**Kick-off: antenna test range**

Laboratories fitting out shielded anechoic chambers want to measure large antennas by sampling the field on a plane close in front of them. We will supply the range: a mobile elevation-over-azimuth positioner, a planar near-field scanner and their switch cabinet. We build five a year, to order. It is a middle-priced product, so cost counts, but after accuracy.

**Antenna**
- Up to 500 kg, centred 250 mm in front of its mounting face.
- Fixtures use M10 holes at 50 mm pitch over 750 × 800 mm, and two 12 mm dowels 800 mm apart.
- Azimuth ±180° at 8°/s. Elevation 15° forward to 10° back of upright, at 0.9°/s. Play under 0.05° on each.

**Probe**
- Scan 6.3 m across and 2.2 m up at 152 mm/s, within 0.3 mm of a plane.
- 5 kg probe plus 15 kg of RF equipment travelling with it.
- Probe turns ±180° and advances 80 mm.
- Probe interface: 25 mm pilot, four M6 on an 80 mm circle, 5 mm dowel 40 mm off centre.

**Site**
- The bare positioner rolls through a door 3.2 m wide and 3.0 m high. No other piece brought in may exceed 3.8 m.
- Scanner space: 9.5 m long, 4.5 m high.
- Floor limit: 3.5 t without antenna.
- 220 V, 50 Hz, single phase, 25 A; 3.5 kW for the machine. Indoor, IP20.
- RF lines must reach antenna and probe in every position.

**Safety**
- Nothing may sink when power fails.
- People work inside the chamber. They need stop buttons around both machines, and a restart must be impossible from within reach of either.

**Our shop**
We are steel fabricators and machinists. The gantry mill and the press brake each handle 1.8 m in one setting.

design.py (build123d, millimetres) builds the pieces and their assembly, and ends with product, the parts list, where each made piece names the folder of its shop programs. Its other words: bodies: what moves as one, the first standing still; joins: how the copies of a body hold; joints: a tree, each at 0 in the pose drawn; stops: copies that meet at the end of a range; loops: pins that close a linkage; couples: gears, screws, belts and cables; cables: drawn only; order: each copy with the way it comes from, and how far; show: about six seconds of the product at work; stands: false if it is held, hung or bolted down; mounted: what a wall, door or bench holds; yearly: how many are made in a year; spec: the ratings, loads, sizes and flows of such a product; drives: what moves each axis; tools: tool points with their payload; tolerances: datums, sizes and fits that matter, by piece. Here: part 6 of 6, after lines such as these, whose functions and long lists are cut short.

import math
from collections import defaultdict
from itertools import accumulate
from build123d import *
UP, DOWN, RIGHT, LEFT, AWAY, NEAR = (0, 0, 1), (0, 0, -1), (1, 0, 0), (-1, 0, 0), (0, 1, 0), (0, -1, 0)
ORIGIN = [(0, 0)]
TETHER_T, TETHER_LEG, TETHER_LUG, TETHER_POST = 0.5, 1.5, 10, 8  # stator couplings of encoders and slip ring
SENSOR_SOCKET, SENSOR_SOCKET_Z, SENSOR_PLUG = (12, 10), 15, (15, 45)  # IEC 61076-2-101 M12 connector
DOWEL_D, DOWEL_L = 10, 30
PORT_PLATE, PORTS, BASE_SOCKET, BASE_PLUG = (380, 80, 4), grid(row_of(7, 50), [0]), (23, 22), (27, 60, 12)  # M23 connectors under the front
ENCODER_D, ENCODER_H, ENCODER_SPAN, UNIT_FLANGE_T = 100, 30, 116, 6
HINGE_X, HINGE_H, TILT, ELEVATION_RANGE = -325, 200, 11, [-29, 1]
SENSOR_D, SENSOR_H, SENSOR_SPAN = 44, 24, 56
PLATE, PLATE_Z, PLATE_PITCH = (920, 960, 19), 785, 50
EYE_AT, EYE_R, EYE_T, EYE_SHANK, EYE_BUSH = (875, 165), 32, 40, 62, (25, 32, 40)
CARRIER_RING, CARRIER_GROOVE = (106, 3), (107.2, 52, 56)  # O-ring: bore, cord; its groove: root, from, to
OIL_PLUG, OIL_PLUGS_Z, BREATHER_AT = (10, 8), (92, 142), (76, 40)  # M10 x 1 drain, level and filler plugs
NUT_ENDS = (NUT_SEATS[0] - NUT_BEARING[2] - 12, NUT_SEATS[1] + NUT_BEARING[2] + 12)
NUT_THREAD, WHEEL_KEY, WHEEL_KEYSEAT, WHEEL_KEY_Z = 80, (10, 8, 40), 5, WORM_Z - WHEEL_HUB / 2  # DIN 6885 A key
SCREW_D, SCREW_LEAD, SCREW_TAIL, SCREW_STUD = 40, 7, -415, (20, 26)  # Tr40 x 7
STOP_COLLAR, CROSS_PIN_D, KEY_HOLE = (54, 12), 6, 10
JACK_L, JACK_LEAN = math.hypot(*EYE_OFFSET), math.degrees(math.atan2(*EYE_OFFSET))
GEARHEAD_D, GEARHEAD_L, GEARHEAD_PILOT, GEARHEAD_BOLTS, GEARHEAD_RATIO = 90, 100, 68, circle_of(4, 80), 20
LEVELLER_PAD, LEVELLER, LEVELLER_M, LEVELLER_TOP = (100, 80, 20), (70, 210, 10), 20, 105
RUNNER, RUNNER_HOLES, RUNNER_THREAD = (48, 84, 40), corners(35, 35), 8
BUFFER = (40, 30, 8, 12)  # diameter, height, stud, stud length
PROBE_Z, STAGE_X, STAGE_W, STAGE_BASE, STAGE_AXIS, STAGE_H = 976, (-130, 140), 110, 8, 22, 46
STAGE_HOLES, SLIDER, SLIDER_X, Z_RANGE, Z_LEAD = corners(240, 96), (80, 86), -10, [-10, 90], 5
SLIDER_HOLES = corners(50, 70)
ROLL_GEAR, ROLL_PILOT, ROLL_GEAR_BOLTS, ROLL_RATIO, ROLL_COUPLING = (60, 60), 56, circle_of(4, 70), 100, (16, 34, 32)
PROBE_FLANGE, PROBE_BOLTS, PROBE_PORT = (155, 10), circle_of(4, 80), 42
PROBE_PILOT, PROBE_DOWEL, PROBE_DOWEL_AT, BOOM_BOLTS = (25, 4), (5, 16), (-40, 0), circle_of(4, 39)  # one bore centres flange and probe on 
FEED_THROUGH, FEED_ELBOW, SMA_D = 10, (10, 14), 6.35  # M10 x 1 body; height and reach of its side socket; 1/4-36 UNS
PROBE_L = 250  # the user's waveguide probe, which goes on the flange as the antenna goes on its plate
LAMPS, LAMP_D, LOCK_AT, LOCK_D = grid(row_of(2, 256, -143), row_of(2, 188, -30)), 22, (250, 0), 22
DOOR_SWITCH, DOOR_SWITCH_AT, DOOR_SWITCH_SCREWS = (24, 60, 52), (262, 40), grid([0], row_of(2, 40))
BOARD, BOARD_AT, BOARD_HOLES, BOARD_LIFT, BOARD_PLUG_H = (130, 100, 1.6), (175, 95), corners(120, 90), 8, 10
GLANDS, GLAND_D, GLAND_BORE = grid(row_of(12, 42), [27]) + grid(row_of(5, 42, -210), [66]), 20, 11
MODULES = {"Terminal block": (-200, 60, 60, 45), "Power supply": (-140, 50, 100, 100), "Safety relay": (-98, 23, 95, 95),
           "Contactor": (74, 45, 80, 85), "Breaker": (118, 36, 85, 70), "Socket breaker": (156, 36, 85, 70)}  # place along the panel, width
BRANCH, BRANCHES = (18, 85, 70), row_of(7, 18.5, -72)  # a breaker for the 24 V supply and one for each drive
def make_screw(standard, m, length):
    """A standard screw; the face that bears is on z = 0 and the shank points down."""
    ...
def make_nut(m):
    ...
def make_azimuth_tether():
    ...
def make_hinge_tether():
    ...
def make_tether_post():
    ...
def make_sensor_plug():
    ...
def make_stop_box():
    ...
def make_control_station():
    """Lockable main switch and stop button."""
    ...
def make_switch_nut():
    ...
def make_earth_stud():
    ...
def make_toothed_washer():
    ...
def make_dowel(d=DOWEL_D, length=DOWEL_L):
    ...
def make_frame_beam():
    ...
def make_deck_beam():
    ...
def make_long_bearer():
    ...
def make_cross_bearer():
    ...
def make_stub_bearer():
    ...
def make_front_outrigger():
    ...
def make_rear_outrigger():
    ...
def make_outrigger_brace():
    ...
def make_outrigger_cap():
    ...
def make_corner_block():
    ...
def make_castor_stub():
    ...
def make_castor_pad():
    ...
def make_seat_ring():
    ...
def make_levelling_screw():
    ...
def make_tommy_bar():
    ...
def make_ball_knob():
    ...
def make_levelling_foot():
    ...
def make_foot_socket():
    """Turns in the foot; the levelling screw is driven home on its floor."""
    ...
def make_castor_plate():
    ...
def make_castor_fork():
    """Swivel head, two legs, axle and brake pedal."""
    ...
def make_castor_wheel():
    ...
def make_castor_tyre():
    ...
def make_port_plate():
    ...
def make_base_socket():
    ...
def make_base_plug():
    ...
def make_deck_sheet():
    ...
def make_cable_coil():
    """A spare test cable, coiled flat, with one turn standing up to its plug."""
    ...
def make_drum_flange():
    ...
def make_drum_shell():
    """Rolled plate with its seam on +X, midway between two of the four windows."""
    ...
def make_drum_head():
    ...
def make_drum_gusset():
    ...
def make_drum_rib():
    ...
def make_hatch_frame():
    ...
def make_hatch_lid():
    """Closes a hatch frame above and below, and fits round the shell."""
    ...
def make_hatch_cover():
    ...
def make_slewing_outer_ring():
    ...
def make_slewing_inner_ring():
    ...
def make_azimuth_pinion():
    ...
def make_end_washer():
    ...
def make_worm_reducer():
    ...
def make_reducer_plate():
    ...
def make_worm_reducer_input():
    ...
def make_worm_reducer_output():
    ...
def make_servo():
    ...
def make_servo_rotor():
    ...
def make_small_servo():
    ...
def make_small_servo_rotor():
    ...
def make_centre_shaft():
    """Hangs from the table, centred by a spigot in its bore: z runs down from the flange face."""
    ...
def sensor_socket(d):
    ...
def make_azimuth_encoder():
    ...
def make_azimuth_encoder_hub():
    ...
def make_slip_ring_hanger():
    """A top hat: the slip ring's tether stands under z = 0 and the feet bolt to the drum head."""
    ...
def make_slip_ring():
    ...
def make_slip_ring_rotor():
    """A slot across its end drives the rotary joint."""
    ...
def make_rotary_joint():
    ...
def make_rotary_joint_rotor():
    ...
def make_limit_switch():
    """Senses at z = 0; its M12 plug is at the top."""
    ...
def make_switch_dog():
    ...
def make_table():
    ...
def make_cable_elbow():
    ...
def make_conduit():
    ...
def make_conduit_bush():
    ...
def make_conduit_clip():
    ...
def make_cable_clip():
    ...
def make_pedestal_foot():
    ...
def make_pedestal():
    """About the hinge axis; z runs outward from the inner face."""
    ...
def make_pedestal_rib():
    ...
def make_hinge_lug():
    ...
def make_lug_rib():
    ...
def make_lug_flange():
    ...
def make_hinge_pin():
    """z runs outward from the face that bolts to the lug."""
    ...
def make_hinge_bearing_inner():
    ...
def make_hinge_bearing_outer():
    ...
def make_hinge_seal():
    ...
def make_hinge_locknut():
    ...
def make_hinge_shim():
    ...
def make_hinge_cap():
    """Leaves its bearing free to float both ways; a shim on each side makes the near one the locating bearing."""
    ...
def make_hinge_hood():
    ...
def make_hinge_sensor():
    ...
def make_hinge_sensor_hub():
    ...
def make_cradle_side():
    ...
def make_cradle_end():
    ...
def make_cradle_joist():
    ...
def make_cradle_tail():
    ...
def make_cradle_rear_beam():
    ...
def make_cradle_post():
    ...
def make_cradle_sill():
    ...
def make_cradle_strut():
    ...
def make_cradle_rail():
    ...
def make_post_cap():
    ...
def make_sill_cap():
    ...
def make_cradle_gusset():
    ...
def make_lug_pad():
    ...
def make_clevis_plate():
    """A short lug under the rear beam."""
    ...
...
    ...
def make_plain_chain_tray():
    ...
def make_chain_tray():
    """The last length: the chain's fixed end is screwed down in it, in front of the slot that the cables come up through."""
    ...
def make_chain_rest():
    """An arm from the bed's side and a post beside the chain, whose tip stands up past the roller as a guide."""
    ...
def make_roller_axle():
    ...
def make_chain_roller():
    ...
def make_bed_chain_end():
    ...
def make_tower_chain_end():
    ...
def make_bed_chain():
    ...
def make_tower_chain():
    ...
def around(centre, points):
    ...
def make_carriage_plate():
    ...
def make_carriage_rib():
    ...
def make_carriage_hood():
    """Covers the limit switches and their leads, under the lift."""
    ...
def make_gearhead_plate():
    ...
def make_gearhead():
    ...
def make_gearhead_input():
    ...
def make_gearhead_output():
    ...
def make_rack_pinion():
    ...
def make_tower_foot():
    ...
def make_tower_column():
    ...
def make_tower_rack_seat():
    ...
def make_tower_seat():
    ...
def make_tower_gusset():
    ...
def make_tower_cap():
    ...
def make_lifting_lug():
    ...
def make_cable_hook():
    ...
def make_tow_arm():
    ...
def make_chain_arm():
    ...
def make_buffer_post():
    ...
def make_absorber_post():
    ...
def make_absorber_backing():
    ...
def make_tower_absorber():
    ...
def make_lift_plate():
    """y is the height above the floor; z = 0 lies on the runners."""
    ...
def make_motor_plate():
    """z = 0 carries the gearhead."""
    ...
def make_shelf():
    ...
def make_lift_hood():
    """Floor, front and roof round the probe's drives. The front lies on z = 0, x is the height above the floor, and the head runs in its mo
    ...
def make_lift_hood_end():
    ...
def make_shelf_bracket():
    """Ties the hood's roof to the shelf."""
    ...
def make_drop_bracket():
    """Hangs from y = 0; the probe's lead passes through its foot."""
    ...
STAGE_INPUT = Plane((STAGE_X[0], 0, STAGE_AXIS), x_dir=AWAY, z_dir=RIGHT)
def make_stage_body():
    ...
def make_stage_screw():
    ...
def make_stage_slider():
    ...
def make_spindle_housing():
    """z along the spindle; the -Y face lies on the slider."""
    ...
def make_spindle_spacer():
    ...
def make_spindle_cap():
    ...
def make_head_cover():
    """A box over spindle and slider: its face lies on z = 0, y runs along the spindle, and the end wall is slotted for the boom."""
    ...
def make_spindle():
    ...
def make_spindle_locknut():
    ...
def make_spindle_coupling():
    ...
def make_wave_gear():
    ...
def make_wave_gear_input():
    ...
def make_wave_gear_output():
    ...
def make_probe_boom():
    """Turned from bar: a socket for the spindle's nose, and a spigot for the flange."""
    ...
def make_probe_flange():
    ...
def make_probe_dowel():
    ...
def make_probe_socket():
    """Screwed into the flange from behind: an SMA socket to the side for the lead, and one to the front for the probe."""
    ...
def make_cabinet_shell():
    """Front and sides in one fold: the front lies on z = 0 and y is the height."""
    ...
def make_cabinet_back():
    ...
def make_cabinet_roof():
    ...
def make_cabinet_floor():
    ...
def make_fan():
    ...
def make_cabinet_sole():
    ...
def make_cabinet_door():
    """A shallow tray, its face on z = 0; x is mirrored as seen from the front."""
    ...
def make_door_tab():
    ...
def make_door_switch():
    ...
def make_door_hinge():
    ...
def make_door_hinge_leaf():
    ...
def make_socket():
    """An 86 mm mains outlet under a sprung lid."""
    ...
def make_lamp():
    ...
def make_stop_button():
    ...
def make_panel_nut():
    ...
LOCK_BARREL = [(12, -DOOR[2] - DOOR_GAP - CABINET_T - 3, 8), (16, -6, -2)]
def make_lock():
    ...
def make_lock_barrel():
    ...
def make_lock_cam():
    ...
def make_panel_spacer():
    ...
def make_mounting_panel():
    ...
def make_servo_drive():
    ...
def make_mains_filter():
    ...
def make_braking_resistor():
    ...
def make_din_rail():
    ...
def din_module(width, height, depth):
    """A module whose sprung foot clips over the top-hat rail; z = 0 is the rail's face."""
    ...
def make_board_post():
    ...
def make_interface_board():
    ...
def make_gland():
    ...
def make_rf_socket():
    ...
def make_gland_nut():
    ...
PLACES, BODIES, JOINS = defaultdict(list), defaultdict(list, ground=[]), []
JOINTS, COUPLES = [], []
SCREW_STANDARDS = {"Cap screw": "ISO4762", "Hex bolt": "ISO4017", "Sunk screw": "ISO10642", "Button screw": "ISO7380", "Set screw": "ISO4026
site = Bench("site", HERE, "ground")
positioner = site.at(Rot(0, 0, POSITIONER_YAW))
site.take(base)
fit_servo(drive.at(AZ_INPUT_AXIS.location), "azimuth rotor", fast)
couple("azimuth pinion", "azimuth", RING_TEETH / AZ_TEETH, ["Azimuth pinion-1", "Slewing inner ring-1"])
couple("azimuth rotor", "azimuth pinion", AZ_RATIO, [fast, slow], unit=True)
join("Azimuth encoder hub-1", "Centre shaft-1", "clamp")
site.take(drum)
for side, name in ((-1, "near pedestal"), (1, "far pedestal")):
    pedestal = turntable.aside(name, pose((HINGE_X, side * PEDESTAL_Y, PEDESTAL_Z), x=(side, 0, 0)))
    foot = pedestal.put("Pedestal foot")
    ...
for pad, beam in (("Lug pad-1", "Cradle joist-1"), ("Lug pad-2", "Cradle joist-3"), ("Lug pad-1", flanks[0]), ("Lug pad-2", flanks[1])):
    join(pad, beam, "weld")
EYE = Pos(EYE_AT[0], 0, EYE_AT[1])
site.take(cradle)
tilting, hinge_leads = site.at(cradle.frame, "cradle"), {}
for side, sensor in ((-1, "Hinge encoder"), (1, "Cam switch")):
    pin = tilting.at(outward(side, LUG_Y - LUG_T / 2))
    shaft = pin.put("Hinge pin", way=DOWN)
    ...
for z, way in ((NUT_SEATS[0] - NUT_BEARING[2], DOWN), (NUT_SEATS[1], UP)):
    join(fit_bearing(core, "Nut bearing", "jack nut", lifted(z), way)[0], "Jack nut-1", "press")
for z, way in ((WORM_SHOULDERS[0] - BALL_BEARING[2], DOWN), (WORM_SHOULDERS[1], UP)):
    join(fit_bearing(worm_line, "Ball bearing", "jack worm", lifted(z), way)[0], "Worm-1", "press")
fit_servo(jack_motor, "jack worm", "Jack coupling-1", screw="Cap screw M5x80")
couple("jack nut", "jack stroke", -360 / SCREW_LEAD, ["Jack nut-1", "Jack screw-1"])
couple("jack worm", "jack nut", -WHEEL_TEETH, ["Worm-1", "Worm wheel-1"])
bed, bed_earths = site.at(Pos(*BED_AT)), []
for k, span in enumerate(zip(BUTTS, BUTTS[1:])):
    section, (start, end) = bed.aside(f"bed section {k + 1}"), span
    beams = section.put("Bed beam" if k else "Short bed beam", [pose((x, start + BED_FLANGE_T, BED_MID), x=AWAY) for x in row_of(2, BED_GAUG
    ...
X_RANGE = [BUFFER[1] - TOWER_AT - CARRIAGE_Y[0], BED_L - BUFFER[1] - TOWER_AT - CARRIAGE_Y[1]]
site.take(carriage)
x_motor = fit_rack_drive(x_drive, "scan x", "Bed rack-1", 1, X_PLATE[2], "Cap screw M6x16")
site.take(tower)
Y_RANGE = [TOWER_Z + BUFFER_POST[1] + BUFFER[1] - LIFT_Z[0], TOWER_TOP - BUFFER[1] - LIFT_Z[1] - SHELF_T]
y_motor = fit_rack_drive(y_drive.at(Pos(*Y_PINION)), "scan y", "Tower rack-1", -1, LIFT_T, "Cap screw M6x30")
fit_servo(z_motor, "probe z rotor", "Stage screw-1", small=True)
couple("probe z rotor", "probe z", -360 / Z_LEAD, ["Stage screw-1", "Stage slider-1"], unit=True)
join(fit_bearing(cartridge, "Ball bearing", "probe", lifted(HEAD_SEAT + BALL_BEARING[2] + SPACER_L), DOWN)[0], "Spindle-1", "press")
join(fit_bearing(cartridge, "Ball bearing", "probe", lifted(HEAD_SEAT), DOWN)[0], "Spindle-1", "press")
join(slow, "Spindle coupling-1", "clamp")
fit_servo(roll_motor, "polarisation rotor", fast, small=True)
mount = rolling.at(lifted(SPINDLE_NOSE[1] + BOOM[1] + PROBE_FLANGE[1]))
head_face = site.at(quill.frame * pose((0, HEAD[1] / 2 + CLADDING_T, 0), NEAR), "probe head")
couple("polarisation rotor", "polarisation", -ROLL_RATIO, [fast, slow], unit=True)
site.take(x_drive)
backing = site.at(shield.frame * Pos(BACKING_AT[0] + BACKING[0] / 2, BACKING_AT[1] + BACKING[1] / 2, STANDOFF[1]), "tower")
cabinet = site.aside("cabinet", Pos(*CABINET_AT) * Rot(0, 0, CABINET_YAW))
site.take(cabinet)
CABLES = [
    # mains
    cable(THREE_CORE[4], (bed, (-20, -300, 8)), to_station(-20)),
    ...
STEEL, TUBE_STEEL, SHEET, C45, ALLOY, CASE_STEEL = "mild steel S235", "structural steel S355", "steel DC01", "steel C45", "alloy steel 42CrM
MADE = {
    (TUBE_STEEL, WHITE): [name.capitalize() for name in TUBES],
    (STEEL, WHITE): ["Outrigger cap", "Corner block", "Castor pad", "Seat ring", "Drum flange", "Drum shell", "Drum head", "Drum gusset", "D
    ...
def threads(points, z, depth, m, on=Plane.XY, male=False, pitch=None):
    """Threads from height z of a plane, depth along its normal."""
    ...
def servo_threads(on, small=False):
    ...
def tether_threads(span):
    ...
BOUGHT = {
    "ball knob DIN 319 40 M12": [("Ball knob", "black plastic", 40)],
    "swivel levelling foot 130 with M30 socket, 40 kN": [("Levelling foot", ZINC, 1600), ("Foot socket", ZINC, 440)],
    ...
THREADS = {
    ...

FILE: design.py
    "Jack screw": (threads(ORIGIN, SCREW_TAIL, 26, 12) + threads(ORIGIN, JACK_L - EYE_SHANK, SCREW_STUD[1], SCREW_STUD[0], male=True)
                   + threads(ORIGIN, SCREW_TAIL, JACK_L - EYE_SHANK - SCREW_TAIL, SCREW_D, male=True, pitch=SCREW_LEAD)),
    "Jack nut": threads(ORIGIN, NUT_ENDS[1], -NUT_THREAD, SCREW_D, pitch=SCREW_LEAD),
    **{name: threads(ORIGIN, 0, -OIL_PLUG[1], OIL_PLUG[0], male=True, pitch=1) for name in ("Oil plug", "Breather")},
    **{name: tether_threads(span) + threads(ORIGIN, 0, SENSOR_SOCKET[1], SENSOR_SOCKET[0], sensor_socket(d), male=True, pitch=1)
       for name, d, span in (("Azimuth encoder", ENCODER_D, ENCODER_SPAN), ("Hinge encoder", SENSOR_D, SENSOR_SPAN), ("Cam switch", SENSOR_D, SENSOR_SPAN))},
    "Sensor plug": threads(ORIGIN, 0, SENSOR_SOCKET[1], SENSOR_SOCKET[0], pitch=1),
    "Tether post": threads(ORIGIN, 0, -6, 4, male=True) + threads(ORIGIN, TETHER_POST, 1 - TETHER_POST, 4),
    "Base socket": threads(ORIGIN, 0, -14, GLAND_D, male=True, pitch=1.5) + threads(ORIGIN, BASE_SOCKET[1], -15, BASE_SOCKET[0], male=True, pitch=1),
    "Base plug": threads(ORIGIN, 0, BASE_PLUG[2], BASE_SOCKET[0], pitch=1),
    "Door switch": threads(DOOR_SWITCH_SCREWS, 0, 10, 4),
    "Leveller stud": threads(ORIGIN, LEVELLER_HEX[2], LEVELLER_TOP - LEVELLER_HEX[2], LEVELLER_M, male=True),
    "Runner": threads(RUNNER_HOLES, RUNNER[2], -RUNNER_THREAD, 6),
    "Gearhead": threads(GEARHEAD_BOLTS, 0, -12, 6) + servo_threads(Plane.XY.offset(-GEARHEAD_L)),
    "Buffer": threads(ORIGIN, 0, -BUFFER[3], BUFFER[2], male=True),
    "Stage body": servo_threads(STAGE_INPUT, small=True),
    "Stage slider": threads(around((SLIDER_X, 0), SLIDER_HOLES), STAGE_H, -14, 6),
    "Wave gear": servo_threads(Plane.XY.offset(-ROLL_GEAR[1]), small=True),
    "Probe socket": threads(ORIGIN, 0, -PROBE_FLANGE[1], FEED_THROUGH, male=True, pitch=1),
    "Lock": threads(ORIGIN, 0, -14, LOCK_D, male=True, pitch=1.5),
    "Lock barrel": threads(ORIGIN, LOCK_BARREL[0][1], 12, 5),
    "Lamp": threads(ORIGIN, 0, -16, LAMP_D, male=True, pitch=1.5),
    "Stop button": threads(ORIGIN, 0, -16, LAMP_D, male=True, pitch=1.5),
    "Panel nut": threads(ORIGIN, 0, 5, LAMP_D, pitch=1.5),
    "Gland": threads(ORIGIN, 0, -9, GLAND_D, male=True, pitch=1.5),
    "RF socket": threads(ORIGIN, 0, -14, GLAND_D, male=True, pitch=1.5),
    "Gland nut": threads(ORIGIN, 0, 5, GLAND_D, pitch=1.5),
    "Board post": threads(ORIGIN, 0, -5, 3, male=True) + threads(ORIGIN, BOARD_LIFT, -6, 3),
}
PIECES = {name: {"folder": name.lower().replace(" ", "_"), "material": material, "finish": finish} for (material, finish), names in MADE.items() for name in names}
PIECES |= {name: {"bought": sold_as, "finish": finish, "grams": grams} for sold_as, parts in BOUGHT.items() for name, finish, grams in parts}
PIECES |= {"Dowel": {"bought": f"ISO2338 {DOWEL_D}x{DOWEL_L}"}, "Cross pin": {"bought": f"ISO2338 {CROSS_PIN_D}x{EYE_T}"}, "Switch nut": {"bought": "ISO4035 M12x1"}}
PIECES |= {"Probe dowel": {"bought": "ISO2338 {}x{}".format(*PROBE_DOWEL)}, "Carrier ring": {"bought": "ORING {}x{}".format(*CARRIER_RING), "material": "rubber NBR"}}
for name in PLACES:
    kind, _, size = name.rpartition(" ")
    if standard := {**SCREW_STANDARDS, "Nut": "ISO4032"}.get(kind):
        PIECES[name] = {"bought": f"{standard} {size}"}
for name, listed in THREADS.items():
    PIECES[name]["threads"] = listed
for name, material in {"Tower absorber": "foam", "Door hinge": STEEL, "Door hinge leaf": STEEL, "Earth stud": STEEL}.items():
    PIECES[name]["material"] = material


def copies(name, piece):
    return [place * piece for place in PLACES[name]]


if __name__ == "__main__":
    assembly = Compound(children=[
        *copies("Deck beam", make_deck_beam()),  # Deck beam
        *copies("Frame beam", make_frame_beam()),  # Frame beam
        *copies("Long bearer", make_long_bearer()),  # Long bearer
        *copies("Cross bearer", make_cross_bearer()),  # Cross bearer
        *copies("Stub bearer", make_stub_bearer()),  # Stub bearer
        *copies("Front outrigger", make_front_outrigger()),  # Front outrigger
        *copies("Outrigger cap", make_outrigger_cap()),  # Outrigger cap
        *copies("Corner block", make_corner_block()),  # Corner block
        *copies("Outrigger brace", make_outrigger_brace()),  # Outrigger brace
        *copies("Castor stub", make_castor_stub()),  # Castor stub
        *copies("Castor pad", make_castor_pad()),  # Castor pad
        *copies("Rear outrigger", make_rear_outrigger()),  # Rear outrigger
        *copies("Earth stud", make_earth_stud()),  # Earth stud
        *copies("Toothed washer", make_toothed_washer()),  # Toothed washer
        *copies("Nut M6", make_nut(6)),  # Nut M6
        *copies("Seat ring", make_seat_ring()),  # Seat ring
        *copies("Port plate", make_port_plate()),  # Port plate
        *copies("RF socket", make_rf_socket()),  # RF socket
        *copies("Base socket", make_base_socket()),  # Base socket
        *copies("Gland", make_gland()),  # Gland
        *copies("Gland nut", make_gland_nut()),  # Gland nut
        *copies("Base plug", make_base_plug()),  # Base plug
        *copies("Stop box", make_stop_box()),  # Stop box
        *copies("Cap screw M5x12", make_screw("ISO4762", 5, 12)),  # Cap screw M5x12
        *copies("Castor wheel", make_castor_wheel()),  # Castor wheel
        *copies("Castor tyre", make_castor_tyre()),  # Castor tyre
        *copies("Castor plate", make_castor_plate()),  # Castor plate
        *copies("Castor fork", make_castor_fork()),  # Castor fork
        *copies("Hex bolt M10x20", make_screw("ISO4017", 10, 20)),  # Hex bolt M10x20
        *copies("Levelling screw", make_levelling_screw()),  # Levelling screw
        *copies("Foot socket", make_foot_socket()),  # Foot socket
        *copies("Levelling foot", make_levelling_foot()),  # Levelling foot
        *copies("Tommy bar", make_tommy_bar()),  # Tommy bar
        *copies("Ball knob", make_ball_knob()),  # Ball knob
        *copies("Drum flange", make_drum_flange()),  # Drum flange
        *copies("Drum shell", make_drum_shell()),  # Drum shell
        *copies("Drum gusset", make_drum_gusset()),  # Drum gusset
        *copies("Drum rib", make_drum_rib()),  # Drum rib
        *copies("Drum head", make_drum_head()),  # Drum head
        *copies("Hatch frame", make_hatch_frame()),  # Hatch frame
        *copies("Hatch lid", make_hatch_lid()),  # Hatch lid
        *copies("Worm reducer", make_worm_reducer()),  # Worm reducer
        *copies("Worm reducer input", make_worm_reducer_input()),  # Worm reducer input
        *copies("Worm reducer output", make_worm_reducer_output()),  # Worm reducer output
        *copies("Servo", make_servo()),  # Servo
        *copies("Servo rotor", make_servo_rotor()),  # Servo rotor
        *copies("Cap screw M5x20", make_screw("ISO4762", 5, 20)),  # Cap screw M5x20
        *copies("Reducer plate", make_reducer_plate()),  # Reducer plate
        *copies("Cap screw M8x25", make_screw("ISO4762", 8, 25)),  # Cap screw M8x25
        *copies("Azimuth pinion", make_azimuth_pinion()),  # Azimuth pinion
        *copies("End washer", make_end_washer()),  # End washer
        *copies("Sunk screw M8x20", make_screw("ISO10642", 8, 20)),  # Sunk screw M8x20
        *copies("Cap screw M10x35", make_screw("ISO4762", 10, 35)),  # Cap screw M10x35
        *copies("Limit switch", make_limit_switch()),  # Limit switch
        *copies("Switch nut", make_switch_nut()),  # Switch nut
        *copies("Slewing outer ring", make_slewing_outer_ring()),  # Slewing outer ring
        *copies("Slewing inner ring", make_slewing_inner_ring()),  # Slewing inner ring
        *copies("Cap screw M12x50", make_screw("ISO4762", 12, 50)),  # Cap screw M12x50
        *copies("Table", make_table()),  # Table
        *copies("Jack bracket", make_jack_bracket()),  # Jack bracket
        *copies("Jack gusset", make_jack_gusset()),  # Jack gusset
        *copies("Dowel", make_dowel()),  # Dowel
        *copies("Jack cheek", make_jack_cheek()),  # Jack cheek
        *copies("Hex bolt M12x50", make_screw("ISO4017", 12, 50)),  # Hex bolt M12x50
        *copies("Switch dog", make_switch_dog()),  # Switch dog
        *copies("Sunk screw M5x20", make_screw("ISO10642", 5, 20)),  # Sunk screw M5x20
        *copies("Centre shaft", make_centre_shaft()),  # Centre shaft
        *copies("Sunk screw M8x40", make_screw("ISO10642", 8, 40)),  # Sunk screw M8x40
        *copies("Cable elbow", make_cable_elbow()),  # Cable elbow
        *copies("Button screw M5x16", make_screw("ISO7380", 5, 16)),  # Button screw M5x16
        *copies("Conduit", make_conduit()),  # Conduit
        *copies("Conduit clip", make_conduit_clip()),  # Conduit clip
        *copies("Conduit bush", make_conduit_bush()),  # Conduit bush
        *copies("Cable clip", make_cable_clip()),  # Cable clip
        *copies("Button screw M5x10", make_screw("ISO7380", 5, 10)),  # Button screw M5x10
        *copies("Tether post", make_tether_post()),  # Tether post
        *copies("Azimuth encoder", make_azimuth_encoder()),  # Azimuth encoder
        *copies("Azimuth encoder hub", make_azimuth_encoder_hub()),  # Azimuth encoder hub
        *copies("Azimuth tether", make_azimuth_tether()),  # Azimuth tether
        *copies("Cap screw M4x6", make_screw("ISO4762", 4, 6)),  # Cap screw M4x6
        *copies("Sensor plug", make_sensor_plug()),  # Sensor plug
        *copies("Slip ring hanger", make_slip_ring_hanger()),  # Slip ring hanger
        *copies("Cap screw M6x16", make_screw("ISO4762", 6, 16)),  # Cap screw M6x16
        *copies("Slip ring", make_slip_ring()),  # Slip ring
        *copies("Slip ring rotor", make_slip_ring_rotor()),  # Slip ring rotor
        *copies("Set screw M6x8", make_screw("ISO4026", 6, 8)),  # Set screw M6x8
        *copies("Rotary joint", make_rotary_joint()),  # Rotary joint
        *copies("Rotary joint rotor", make_rotary_joint_rotor()),  # Rotary joint rotor
        *copies("Cap screw M3x10", make_screw("ISO4762", 3, 10)),  # Cap screw M3x10
        *copies("Hex bolt M16x40", make_screw("ISO4017", 16, 40)),  # Hex bolt M16x40
        *copies("Hatch cover", make_hatch_cover()),  # Hatch cover
        *copies("Button screw M5x8", make_screw("ISO7380", 5, 8)),  # Button screw M5x8
        *copies("Pedestal foot", make_pedestal_foot()),  # Pedestal foot
        *copies("Pedestal", make_pedestal()),  # Pedestal
        *copies("Pedestal rib", make_pedestal_rib()),  # Pedestal rib
        *copies("Hinge seal", make_hinge_seal()),  # Hinge seal
        *copies("Cap screw M12x40", make_screw("ISO4762", 12, 40)),  # Cap screw M12x40
        *copies("Cradle side", make_cradle_side()),  # Cradle side
        *copies("Cradle end", make_cradle_end()),  # Cradle end
        *copies("Cradle joist", make_cradle_joist()),  # Cradle joist
        *copies("Cradle tail", make_cradle_tail()),  # Cradle tail
        *copies("Cradle rear beam", make_cradle_rear_beam()),  # Cradle rear beam
        *copies("Cradle post", make_cradle_post()),  # Cradle post
        *copies("Cradle sill", make_cradle_sill()),  # Cradle sill
        *copies("Cradle gusset", make_cradle_gusset()),  # Cradle gusset
        *copies("Cradle strut", make_cradle_strut()),  # Cradle strut
        *copies("Post cap", make_post_cap()),  # Post cap
        *copies("Sill cap", make_sill_cap()),  # Sill cap
        *copies("Cradle rail", make_cradle_rail()),  # Cradle rail
        *copies("Lug pad", make_lug_pad()),  # Lug pad
        *copies("Socket tab", make_socket_tab()),  # Socket tab
        *copies("Clevis plate", make_clevis_plate()),  # Clevis plate
        *copies("Hinge lug", make_hinge_lug()),  # Hinge lug
        *copies("Lug flange", make_lug_flange()),  # Lug flange
        *copies("Lug rib", make_lug_rib()),  # Lug rib
        *copies("Cap screw M12x25", make_screw("ISO4762", 12, 25)),  # Cap screw M12x25
        *copies("Antenna plate", make_antenna_plate()),  # Antenna plate
        *copies("Sunk screw M10x40", make_screw("ISO10642", 10, 40)),  # Sunk screw M10x40
        *copies("Arm foot", make_arm_foot()),  # Arm foot
        *copies("Arm blade", make_arm_blade()),  # Arm blade
        *copies("Arm web", make_arm_web()),  # Arm web
        *copies("Cap screw M10x30", make_screw("ISO4762", 10, 30)),  # Cap screw M10x30
        *copies("Hinge pin", make_hinge_pin()),  # Hinge pin
        *copies("Hinge bearing inner", make_hinge_bearing_inner()),  # Hinge bearing inner
        *copies("Hinge bearing outer", make_hinge_bearing_outer()),  # Hinge bearing outer
        *copies("Hinge locknut", make_hinge_locknut()),  # Hinge locknut
        *copies("Hinge shim", make_hinge_shim()),  # Hinge shim
        *copies("Hinge cap", make_hinge_cap()),  # Hinge cap
        *copies("Hinge encoder", make_hinge_sensor()),  # Hinge encoder
        *copies("Hinge encoder hub", make_hinge_sensor_hub()),  # Hinge encoder hub
        *copies("Hinge tether", make_hinge_tether()),  # Hinge tether
        *copies("Hinge hood", make_hinge_hood()),  # Hinge hood
        *copies("Cap screw M6x60", make_screw("ISO4762", 6, 60)),  # Cap screw M6x60
        *copies("Cam switch", make_hinge_sensor()),  # Cam switch
        *copies("Cam switch hub", make_hinge_sensor_hub()),  # Cam switch hub
        *copies("Jack case", make_jack_case()),  # Jack case
        *copies("Bearing carrier", make_bearing_carrier()),  # Bearing carrier
        *copies("Jack seal", make_jack_seal()),  # Jack seal
        *copies("Carrier ring", make_carrier_ring()),  # Carrier ring
        *copies("Jack nut", make_jack_nut()),  # Jack nut
        *copies("Wheel key", make_wheel_key()),  # Wheel key
        *copies("Worm wheel", make_worm_wheel()),  # Worm wheel
        *copies("Nut bearing inner", make_nut_bearing_inner()),  # Nut bearing inner
        *copies("Nut bearing outer", make_nut_bearing_outer()),  # Nut bearing outer
        *copies("Jack screw", make_jack_screw()),  # Jack screw
        *copies("Jack neck", make_jack_neck()),  # Jack neck
        *copies("Guide bush", make_guide_bush()),  # Guide bush
        *copies("Grease nipple", make_grease_nipple()),  # Grease nipple
        *copies("Cap screw M8x40", make_screw("ISO4762", 8, 40)),  # Cap screw M8x40
        *copies("Stop collar", make_stop_collar()),  # Stop collar
        *copies("Cap screw M12x30", make_screw("ISO4762", 12, 30)),  # Cap screw M12x30
        *copies("Carrier shim", make_carrier_shim()),  # Carrier shim
        *copies("Oil plug", make_oil_plug()),  # Oil plug
        *copies("Breather", make_breather()),  # Breather
        *copies("Jack yoke", make_jack_yoke()),  # Jack yoke
        *copies("Trunnion bush", make_trunnion_bush()),  # Trunnion bush
        *copies("Guard flange", make_guard_flange()),  # Guard flange
        *copies("Guard tube", make_guard_tube()),  # Guard tube
        *copies("Guard cap", make_guard_cap()),  # Guard cap
        *copies("Cap screw M10x110", make_screw("ISO4762", 10, 110)),  # Cap screw M10x110
        *copies("Worm", make_worm()),  # Worm
        *copies("Ball bearing inner", make_ball_bearing_inner()),  # Ball bearing inner
        *copies("Ball bearing outer", make_ball_bearing_outer()),  # Ball bearing outer
        *copies("Small shim", make_small_shim()),  # Small shim
        *copies("Jack cover", make_jack_cover()),  # Jack cover
        *copies("Sunk screw M5x16", make_screw("ISO10642", 5, 16)),  # Sunk screw M5x16
        *copies("Cap screw M5x16", make_screw("ISO4762", 5, 16)),  # Cap screw M5x16
        *copies("Motor bell", make_motor_bell()),  # Motor bell
        *copies("Worm seal", make_worm_seal()),  # Worm seal
        *copies("Jack coupling", make_jack_coupling()),  # Jack coupling
        *copies("Cap screw M5x80", make_screw("ISO4762", 5, 80)),  # Cap screw M5x80
        *copies("Jack eye", make_jack_eye()),  # Jack eye
        *copies("Eye bush", make_eye_bush()),  # Eye bush
        *copies("Cross pin", make_cross_pin()),  # Cross pin
        *copies("Trunnion pin", make_trunnion_pin()),  # Trunnion pin
        *copies("Sunk screw M8x30", make_screw("ISO10642", 8, 30)),  # Sunk screw M8x30
        *copies("Eye pin", make_eye_pin()),  # Eye pin
        *copies("Deck sheet", make_deck_sheet()),  # Deck sheet
        *copies("Cable coil", make_cable_coil()),  # Cable coil
        *copies("Bed beam", make_bed_beam()),  # Bed beam
        *copies("Short bed beam", make_short_bed_beam()),  # Short bed beam
        *copies("Bed sole", make_bed_sole()),  # Bed sole
        *copies("Short bed sole", make_short_bed_sole()),  # Short bed sole
        *copies("Bed rib", make_bed_rib()),  # Bed rib
        *copies("Bed rung", make_bed_rung()),  # Bed rung
        *copies("Bed flange", make_bed_flange()),  # Bed flange
        *copies("Flange gusset", make_flange_gusset()),  # Flange gusset
        *copies("Bed end plate", make_bed_end_plate()),  # Bed end plate
        *copies("Sleeper", make_sleeper()),  # Sleeper
        *copies("Leveller pad", make_leveller_pad()),  # Leveller pad
        *copies("Rear seat", make_rear_seat()),  # Rear seat
        *copies("Near rack seat", make_near_rack_seat()),  # Near rack seat
        *copies("Second rack seat", make_second_rack_seat()),  # Second rack seat
        *copies("Tray arm", make_tray_arm()),  # Tray arm
        *copies("Chain tray", make_chain_tray()),  # Chain tray
        *copies("Plain chain tray", make_plain_chain_tray()),  # Plain chain tray
        *copies("Chain rest", make_chain_rest()),  # Chain rest
        *copies("Roller axle", make_roller_axle()),  # Roller axle
        *copies("Chain roller", make_chain_roller()),  # Chain roller
        *copies("Leveller", make_leveller()),  # Leveller
        *copies("Leveller stud", make_leveller_stud()),  # Leveller stud
        *copies("Nut M20", make_nut(20)),  # Nut M20
        *copies("Third rack seat", make_third_rack_seat()),  # Third rack seat
        *copies("Fourth rack seat", make_fourth_rack_seat()),  # Fourth rack seat
        *copies("Far rack seat", make_far_rack_seat()),  # Far rack seat
        *copies("End stop", make_end_stop()),  # End stop
        *copies("Buffer", make_buffer()),  # Buffer
        *copies("Hex bolt M16x50", make_screw("ISO4017", 16, 50)),  # Hex bolt M16x50
        *copies("Nut M16", make_nut(16)),  # Nut M16
        *copies("Control station", make_control_station()),  # Control station
        *copies("Short bed rail", make_short_bed_rail()),  # Short bed rail
        *copies("Bed rail", make_bed_rail()),  # Bed rail
        *copies("Runner", make_runner()),  # Runner
        *copies("Cap screw M6x25", make_screw("ISO4762", 6, 25)),  # Cap screw M6x25
        *copies("Bed rack", make_bed_rack()),  # Bed rack
        *copies("Bed chain", make_bed_chain()),  # Bed chain
        *copies("Bed chain end", make_bed_chain_end()),  # Bed chain end
        *copies("Nut M5", make_nut(5)),  # Nut M5
        *copies("Carriage plate", make_carriage_plate()),  # Carriage plate
        *copies("Carriage rib", make_carriage_rib()),  # Carriage rib
        *copies("Carriage hood", make_carriage_hood()),  # Carriage hood
        *copies("Cap screw M6x35", make_screw("ISO4762", 6, 35)),  # Cap screw M6x35
        *copies("Gearhead plate", make_gearhead_plate()),  # Gearhead plate
        *copies("Gearhead", make_gearhead()),  # Gearhead
        *copies("Gearhead input", make_gearhead_input()),  # Gearhead input
        *copies("Gearhead output", make_gearhead_output()),  # Gearhead output
        *copies("Rack pinion", make_rack_pinion()),  # Rack pinion
        *copies("Cap screw M8x20", make_screw("ISO4762", 8, 20)),  # Cap screw M8x20
        *copies("Tower foot", make_tower_foot()),  # Tower foot
        *copies("Tower column", make_tower_column()),  # Tower column
        *copies("Tower gusset", make_tower_gusset()),  # Tower gusset
        *copies("Tower seat", make_tower_seat()),  # Tower seat
        *copies("Tower rack seat", make_tower_rack_seat()),  # Tower rack seat
        *copies("Buffer post", make_buffer_post()),  # Buffer post
        *copies("Tower cap", make_tower_cap()),  # Tower cap
        *copies("Lifting lug", make_lifting_lug()),  # Lifting lug
        *copies("Cable hook", make_cable_hook()),  # Cable hook
        *copies("Tow arm", make_tow_arm()),  # Tow arm
        *copies("Chain arm", make_chain_arm()),  # Chain arm
        *copies("Absorber post", make_absorber_post()),  # Absorber post
        *copies("Tower rail", make_tower_rail()),  # Tower rail
        *copies("Tower rack", make_tower_rack()),  # Tower rack
        *copies("Set screw M12x20", make_screw("ISO4026", 12, 20)),  # Set screw M12x20
        *copies("Lift plate", make_lift_plate()),  # Lift plate
        *copies("Motor plate", make_motor_plate()),  # Motor plate
        *copies("Cap screw M6x30", make_screw("ISO4762", 6, 30)),  # Cap screw M6x30
        *copies("Cap screw M6x20", make_screw("ISO4762", 6, 20)),  # Cap screw M6x20
        *copies("Stage body", make_stage_body()),  # Stage body
        *copies("Stage screw", make_stage_screw()),  # Stage screw
        *copies("Stage slider", make_stage_slider()),  # Stage slider
        *copies("Small servo", make_small_servo()),  # Small servo
        *copies("Small servo rotor", make_small_servo_rotor()),  # Small servo rotor
        *copies("Cap screw M4x12", make_screw("ISO4762", 4, 12)),  # Cap screw M4x12
        *copies("Spindle housing", make_spindle_housing()),  # Spindle housing
        *copies("Spindle spacer", make_spindle_spacer()),  # Spindle spacer
        *copies("Spindle cap", make_spindle_cap()),  # Spindle cap
        *copies("Spindle", make_spindle()),  # Spindle
        *copies("Spindle locknut", make_spindle_locknut()),  # Spindle locknut
        *copies("Spindle coupling", make_spindle_coupling()),  # Spindle coupling
        *copies("Wave gear", make_wave_gear()),  # Wave gear
        *copies("Wave gear input", make_wave_gear_input()),  # Wave gear input
        *copies("Wave gear output", make_wave_gear_output()),  # Wave gear output
        *copies("Probe boom", make_probe_boom()),  # Probe boom
        *copies("Probe flange", make_probe_flange()),  # Probe flange
        *copies("Probe dowel", make_probe_dowel()),  # Probe dowel
        *copies("Probe socket", make_probe_socket()),  # Probe socket
        *copies("Head cover", make_head_cover()),  # Head cover
        *copies("Cap screw M6x50", make_screw("ISO4762", 6, 50)),  # Cap screw M6x50
        *copies("Shelf", make_shelf()),  # Shelf
        *copies("Lift hood", make_lift_hood()),  # Lift hood
        *copies("Lift hood end", make_lift_hood_end()),  # Lift hood end
        *copies("Shelf bracket", make_shelf_bracket()),  # Shelf bracket
        *copies("Drop bracket", make_drop_bracket()),  # Drop bracket
        *copies("Tower chain", make_tower_chain()),  # Tower chain
        *copies("Tower chain end", make_tower_chain_end()),  # Tower chain end

        *copies("Absorber backing", make_absorber_backing()),  # Absorber backing
        *copies("Sunk screw M6x16", make_screw("ISO10642", 6, 16)),  # Sunk screw M6x16
        *copies("Tower absorber", make_tower_absorber()),  # Tower absorber
        *copies("Cabinet shell", make_cabinet_shell()),  # Cabinet shell
        *copies("Cabinet floor", make_cabinet_floor()),  # Cabinet floor
        *copies("Cabinet sole", make_cabinet_sole()),  # Cabinet sole
        *copies("Cabinet back", make_cabinet_back()),  # Cabinet back
        *copies("Cabinet roof", make_cabinet_roof()),  # Cabinet roof
        *copies("Panel spacer", make_panel_spacer()),  # Panel spacer
        *copies("Door hinge", make_door_hinge()),  # Door hinge
        *copies("Fan", make_fan()),  # Fan
        *copies("Cap screw M4x35", make_screw("ISO4762", 4, 35)),  # Cap screw M4x35
        *copies("Nut M4", make_nut(4)),  # Nut M4
        *copies("Stop button", make_stop_button()),  # Stop button
        *copies("Panel nut", make_panel_nut()),  # Panel nut
        *copies("Mounting panel", make_mounting_panel()),  # Mounting panel
        *copies("Cap screw M6x12", make_screw("ISO4762", 6, 12)),  # Cap screw M6x12
        *copies("Servo drive", make_servo_drive()),  # Servo drive
        *copies("Mains filter", make_mains_filter()),  # Mains filter
        *copies("Braking resistor", make_braking_resistor()),  # Braking resistor
        *copies("Button screw M4x8", make_screw("ISO7380", 4, 8)),  # Button screw M4x8
        *copies("DIN rail", make_din_rail()),  # DIN rail
        *copies("Button screw M4x6", make_screw("ISO7380", 4, 6)),  # Button screw M4x6
        *copies("Terminal block", din_module(*MODULES["Terminal block"][1:])),  # Terminal block
        *copies("Power supply", din_module(*MODULES["Power supply"][1:])),  # Power supply
        *copies("Safety relay", din_module(*MODULES["Safety relay"][1:])),  # Safety relay
        *copies("Contactor", din_module(*MODULES["Contactor"][1:])),  # Contactor
        *copies("Breaker", din_module(*MODULES["Breaker"][1:])),  # Breaker
        *copies("Socket breaker", din_module(*MODULES["Socket breaker"][1:])),  # Socket breaker
        *copies("Small breaker", din_module(*BRANCH)),  # Small breaker
        *copies("Drive breaker", din_module(*BRANCH)),  # Drive breaker
        *copies("Board post", make_board_post()),  # Board post
        *copies("Interface board", make_interface_board()),  # Interface board
        *copies("Cap screw M3x6", make_screw("ISO4762", 3, 6)),  # Cap screw M3x6
        *copies("Door switch", make_door_switch()),  # Door switch
        *copies("Button screw M4x10", make_screw("ISO7380", 4, 10)),  # Button screw M4x10
        *copies("Cabinet door", make_cabinet_door()),  # Cabinet door
        *copies("Door hinge leaf", make_door_hinge_leaf()),  # Door hinge leaf
        *copies("Door tab", make_door_tab()),  # Door tab
        *copies("Socket", make_socket()),  # Socket
        *copies("Lamp", make_lamp()),  # Lamp
        *copies("Lock", make_lock()),  # Lock
        *copies("Lock barrel", make_lock_barrel()),  # Lock barrel
        *copies("Lock cam", make_lock_cam()),  # Lock cam
    ])

product = {
    "name": "Antenna test positioner with planar near-field scanner",
    "yearly": 5,
    "pieces": PIECES,
    "bodies": BODIES,
    "joins": JOINS,  # every screw in a turning or travelling piece is also set with threadlocker, which is not listed
    "joints": JOINTS,
    "couples": COUPLES,
    "loops": [{"between": ["jack screw", "cradle"], "at": tilting.at(EYE).point(), "axis": tilting.way(AWAY)}],
    "stops": [{"joint": joint, "at": end, "between": [mover, stop]}
              for joint, stroke, pairs in (("scan x", X_RANGE, [("Carriage plate-1", "Buffer-1"), ("Carriage plate-1", "Buffer-2")]),
                                           ("scan y", Y_RANGE, [("Lift plate-1", "Buffer-3"), ("Shelf-1", "Buffer-4")]),
                                           ("probe z", Z_RANGE, [("Stage slider-1", "Stage body-1")] * 2))
              for end, (mover, stop) in zip(stroke, pairs)],
    "drives": [
        # 2.39 N m x 320 x 6 at 50% gives 2290 N m; the reducer's 240 N m sets the rating.
        {"joint": "azimuth", "by": ["Servo-1", "Servo rotor-1"], "rated": 1400, "peak": 2200, "speed": 8, "brake": True},
        # 2.39 N m x 24 at 55% into Tr40 x 7 at 30% gives 8.5 kN on a lever of 0.8 m; cradle and payload ask 3250 N m at most.
        # At the rating the throated wheel carries 19 N m along a line, about 120 MPa on its flanks.
        {"joint": "elevation", "by": ["Servo-2", "Servo rotor-2"], "rated": 4000, "peak": 6800, "speed": 0.9, "brake": True},
        # 2.39 N m x 20 at 90% on a 25 mm pitch radius gives 1720 N.
        {"joint": "scan x", "by": ["Servo-3", "Servo rotor-3"], "rated": 1000, "peak": 3000, "speed": 152, "brake": True},
        {"joint": "scan y", "by": ["Servo-4", "Servo rotor-4"], "rated": 1000, "peak": 3000, "speed": 152, "brake": True},
        # 0.32 N m on a 5 mm lead at 85% gives 340 N; through 100:1 at 60% it gives 19 N m, and the gear's 10 N m sets the rating.
        {"joint": "probe z", "by": ["Small servo-1", "Small servo rotor-1"], "rated": 200, "peak": 600, "speed": 20, "brake": True},
        {"joint": "polarisation", "by": ["Small servo-2", "Small servo rotor-2"], "rated": 10, "peak": 25, "speed": 20, "brake": True},
    ],
    # The antenna's mass is centred 400 mm ahead of the hinge.
    "tools": [{"on": "Antenna plate-1", "at": tilting.point((-400, 0, PLATE_Z)), "payload_kg": 500}, {"on": "Probe flange-1", "at": mount.point((0, 0, PROBE_L)), "payload_kg": 5}],
    "cables": CABLES,
    # Each pair is aligned and bolted up before painting, and its dowel holes are drilled and reamed through both.
    "tolerances": {"together": [["Carriage plate", "Tower foot"], ["Table", "Pedestal foot"], ["Jack bracket", "Jack cheek"], ["Bed flange", "Bed flange"]]},
    "order": site.steps,
    # The positioner stands free on its four screws. Bed and cabinet are held by M10 floor anchors, which are not drawn
    "stands": False,
    "mounted": [f"{name}-{n}" for name in ("Leveller", "Cabinet sole") for n in range(1, len(PLACES[name]) + 1)],
    "show": [
        {"move": {"scan x": -3550, "scan y": 800, "azimuth": -27, "elevation": -TILT}, "seconds": 1.6},
        {"move": {"probe z": 80, "scan y": 1900, "elevation": 0}, "seconds": 1},
        {"move": {"scan x": -2600, "polarisation": 90, "azimuth": -51}, "seconds": 0.8},
        {"move": {"scan y": 100, "elevation": -27}, "seconds": 1.2},
        {"move": {"scan x": -1650, "azimuth": -65}, "seconds": 0.7},
        {"move": {"azimuth": 0, "elevation": 0, "scan x": 0, "scan y": 0, "probe z": 0, "polarisation": 0}, "seconds": 1.4},
    ],
    "spec": {"grams": 3000000, "volts": 220, "watts": 3500, "ip": 20},
}
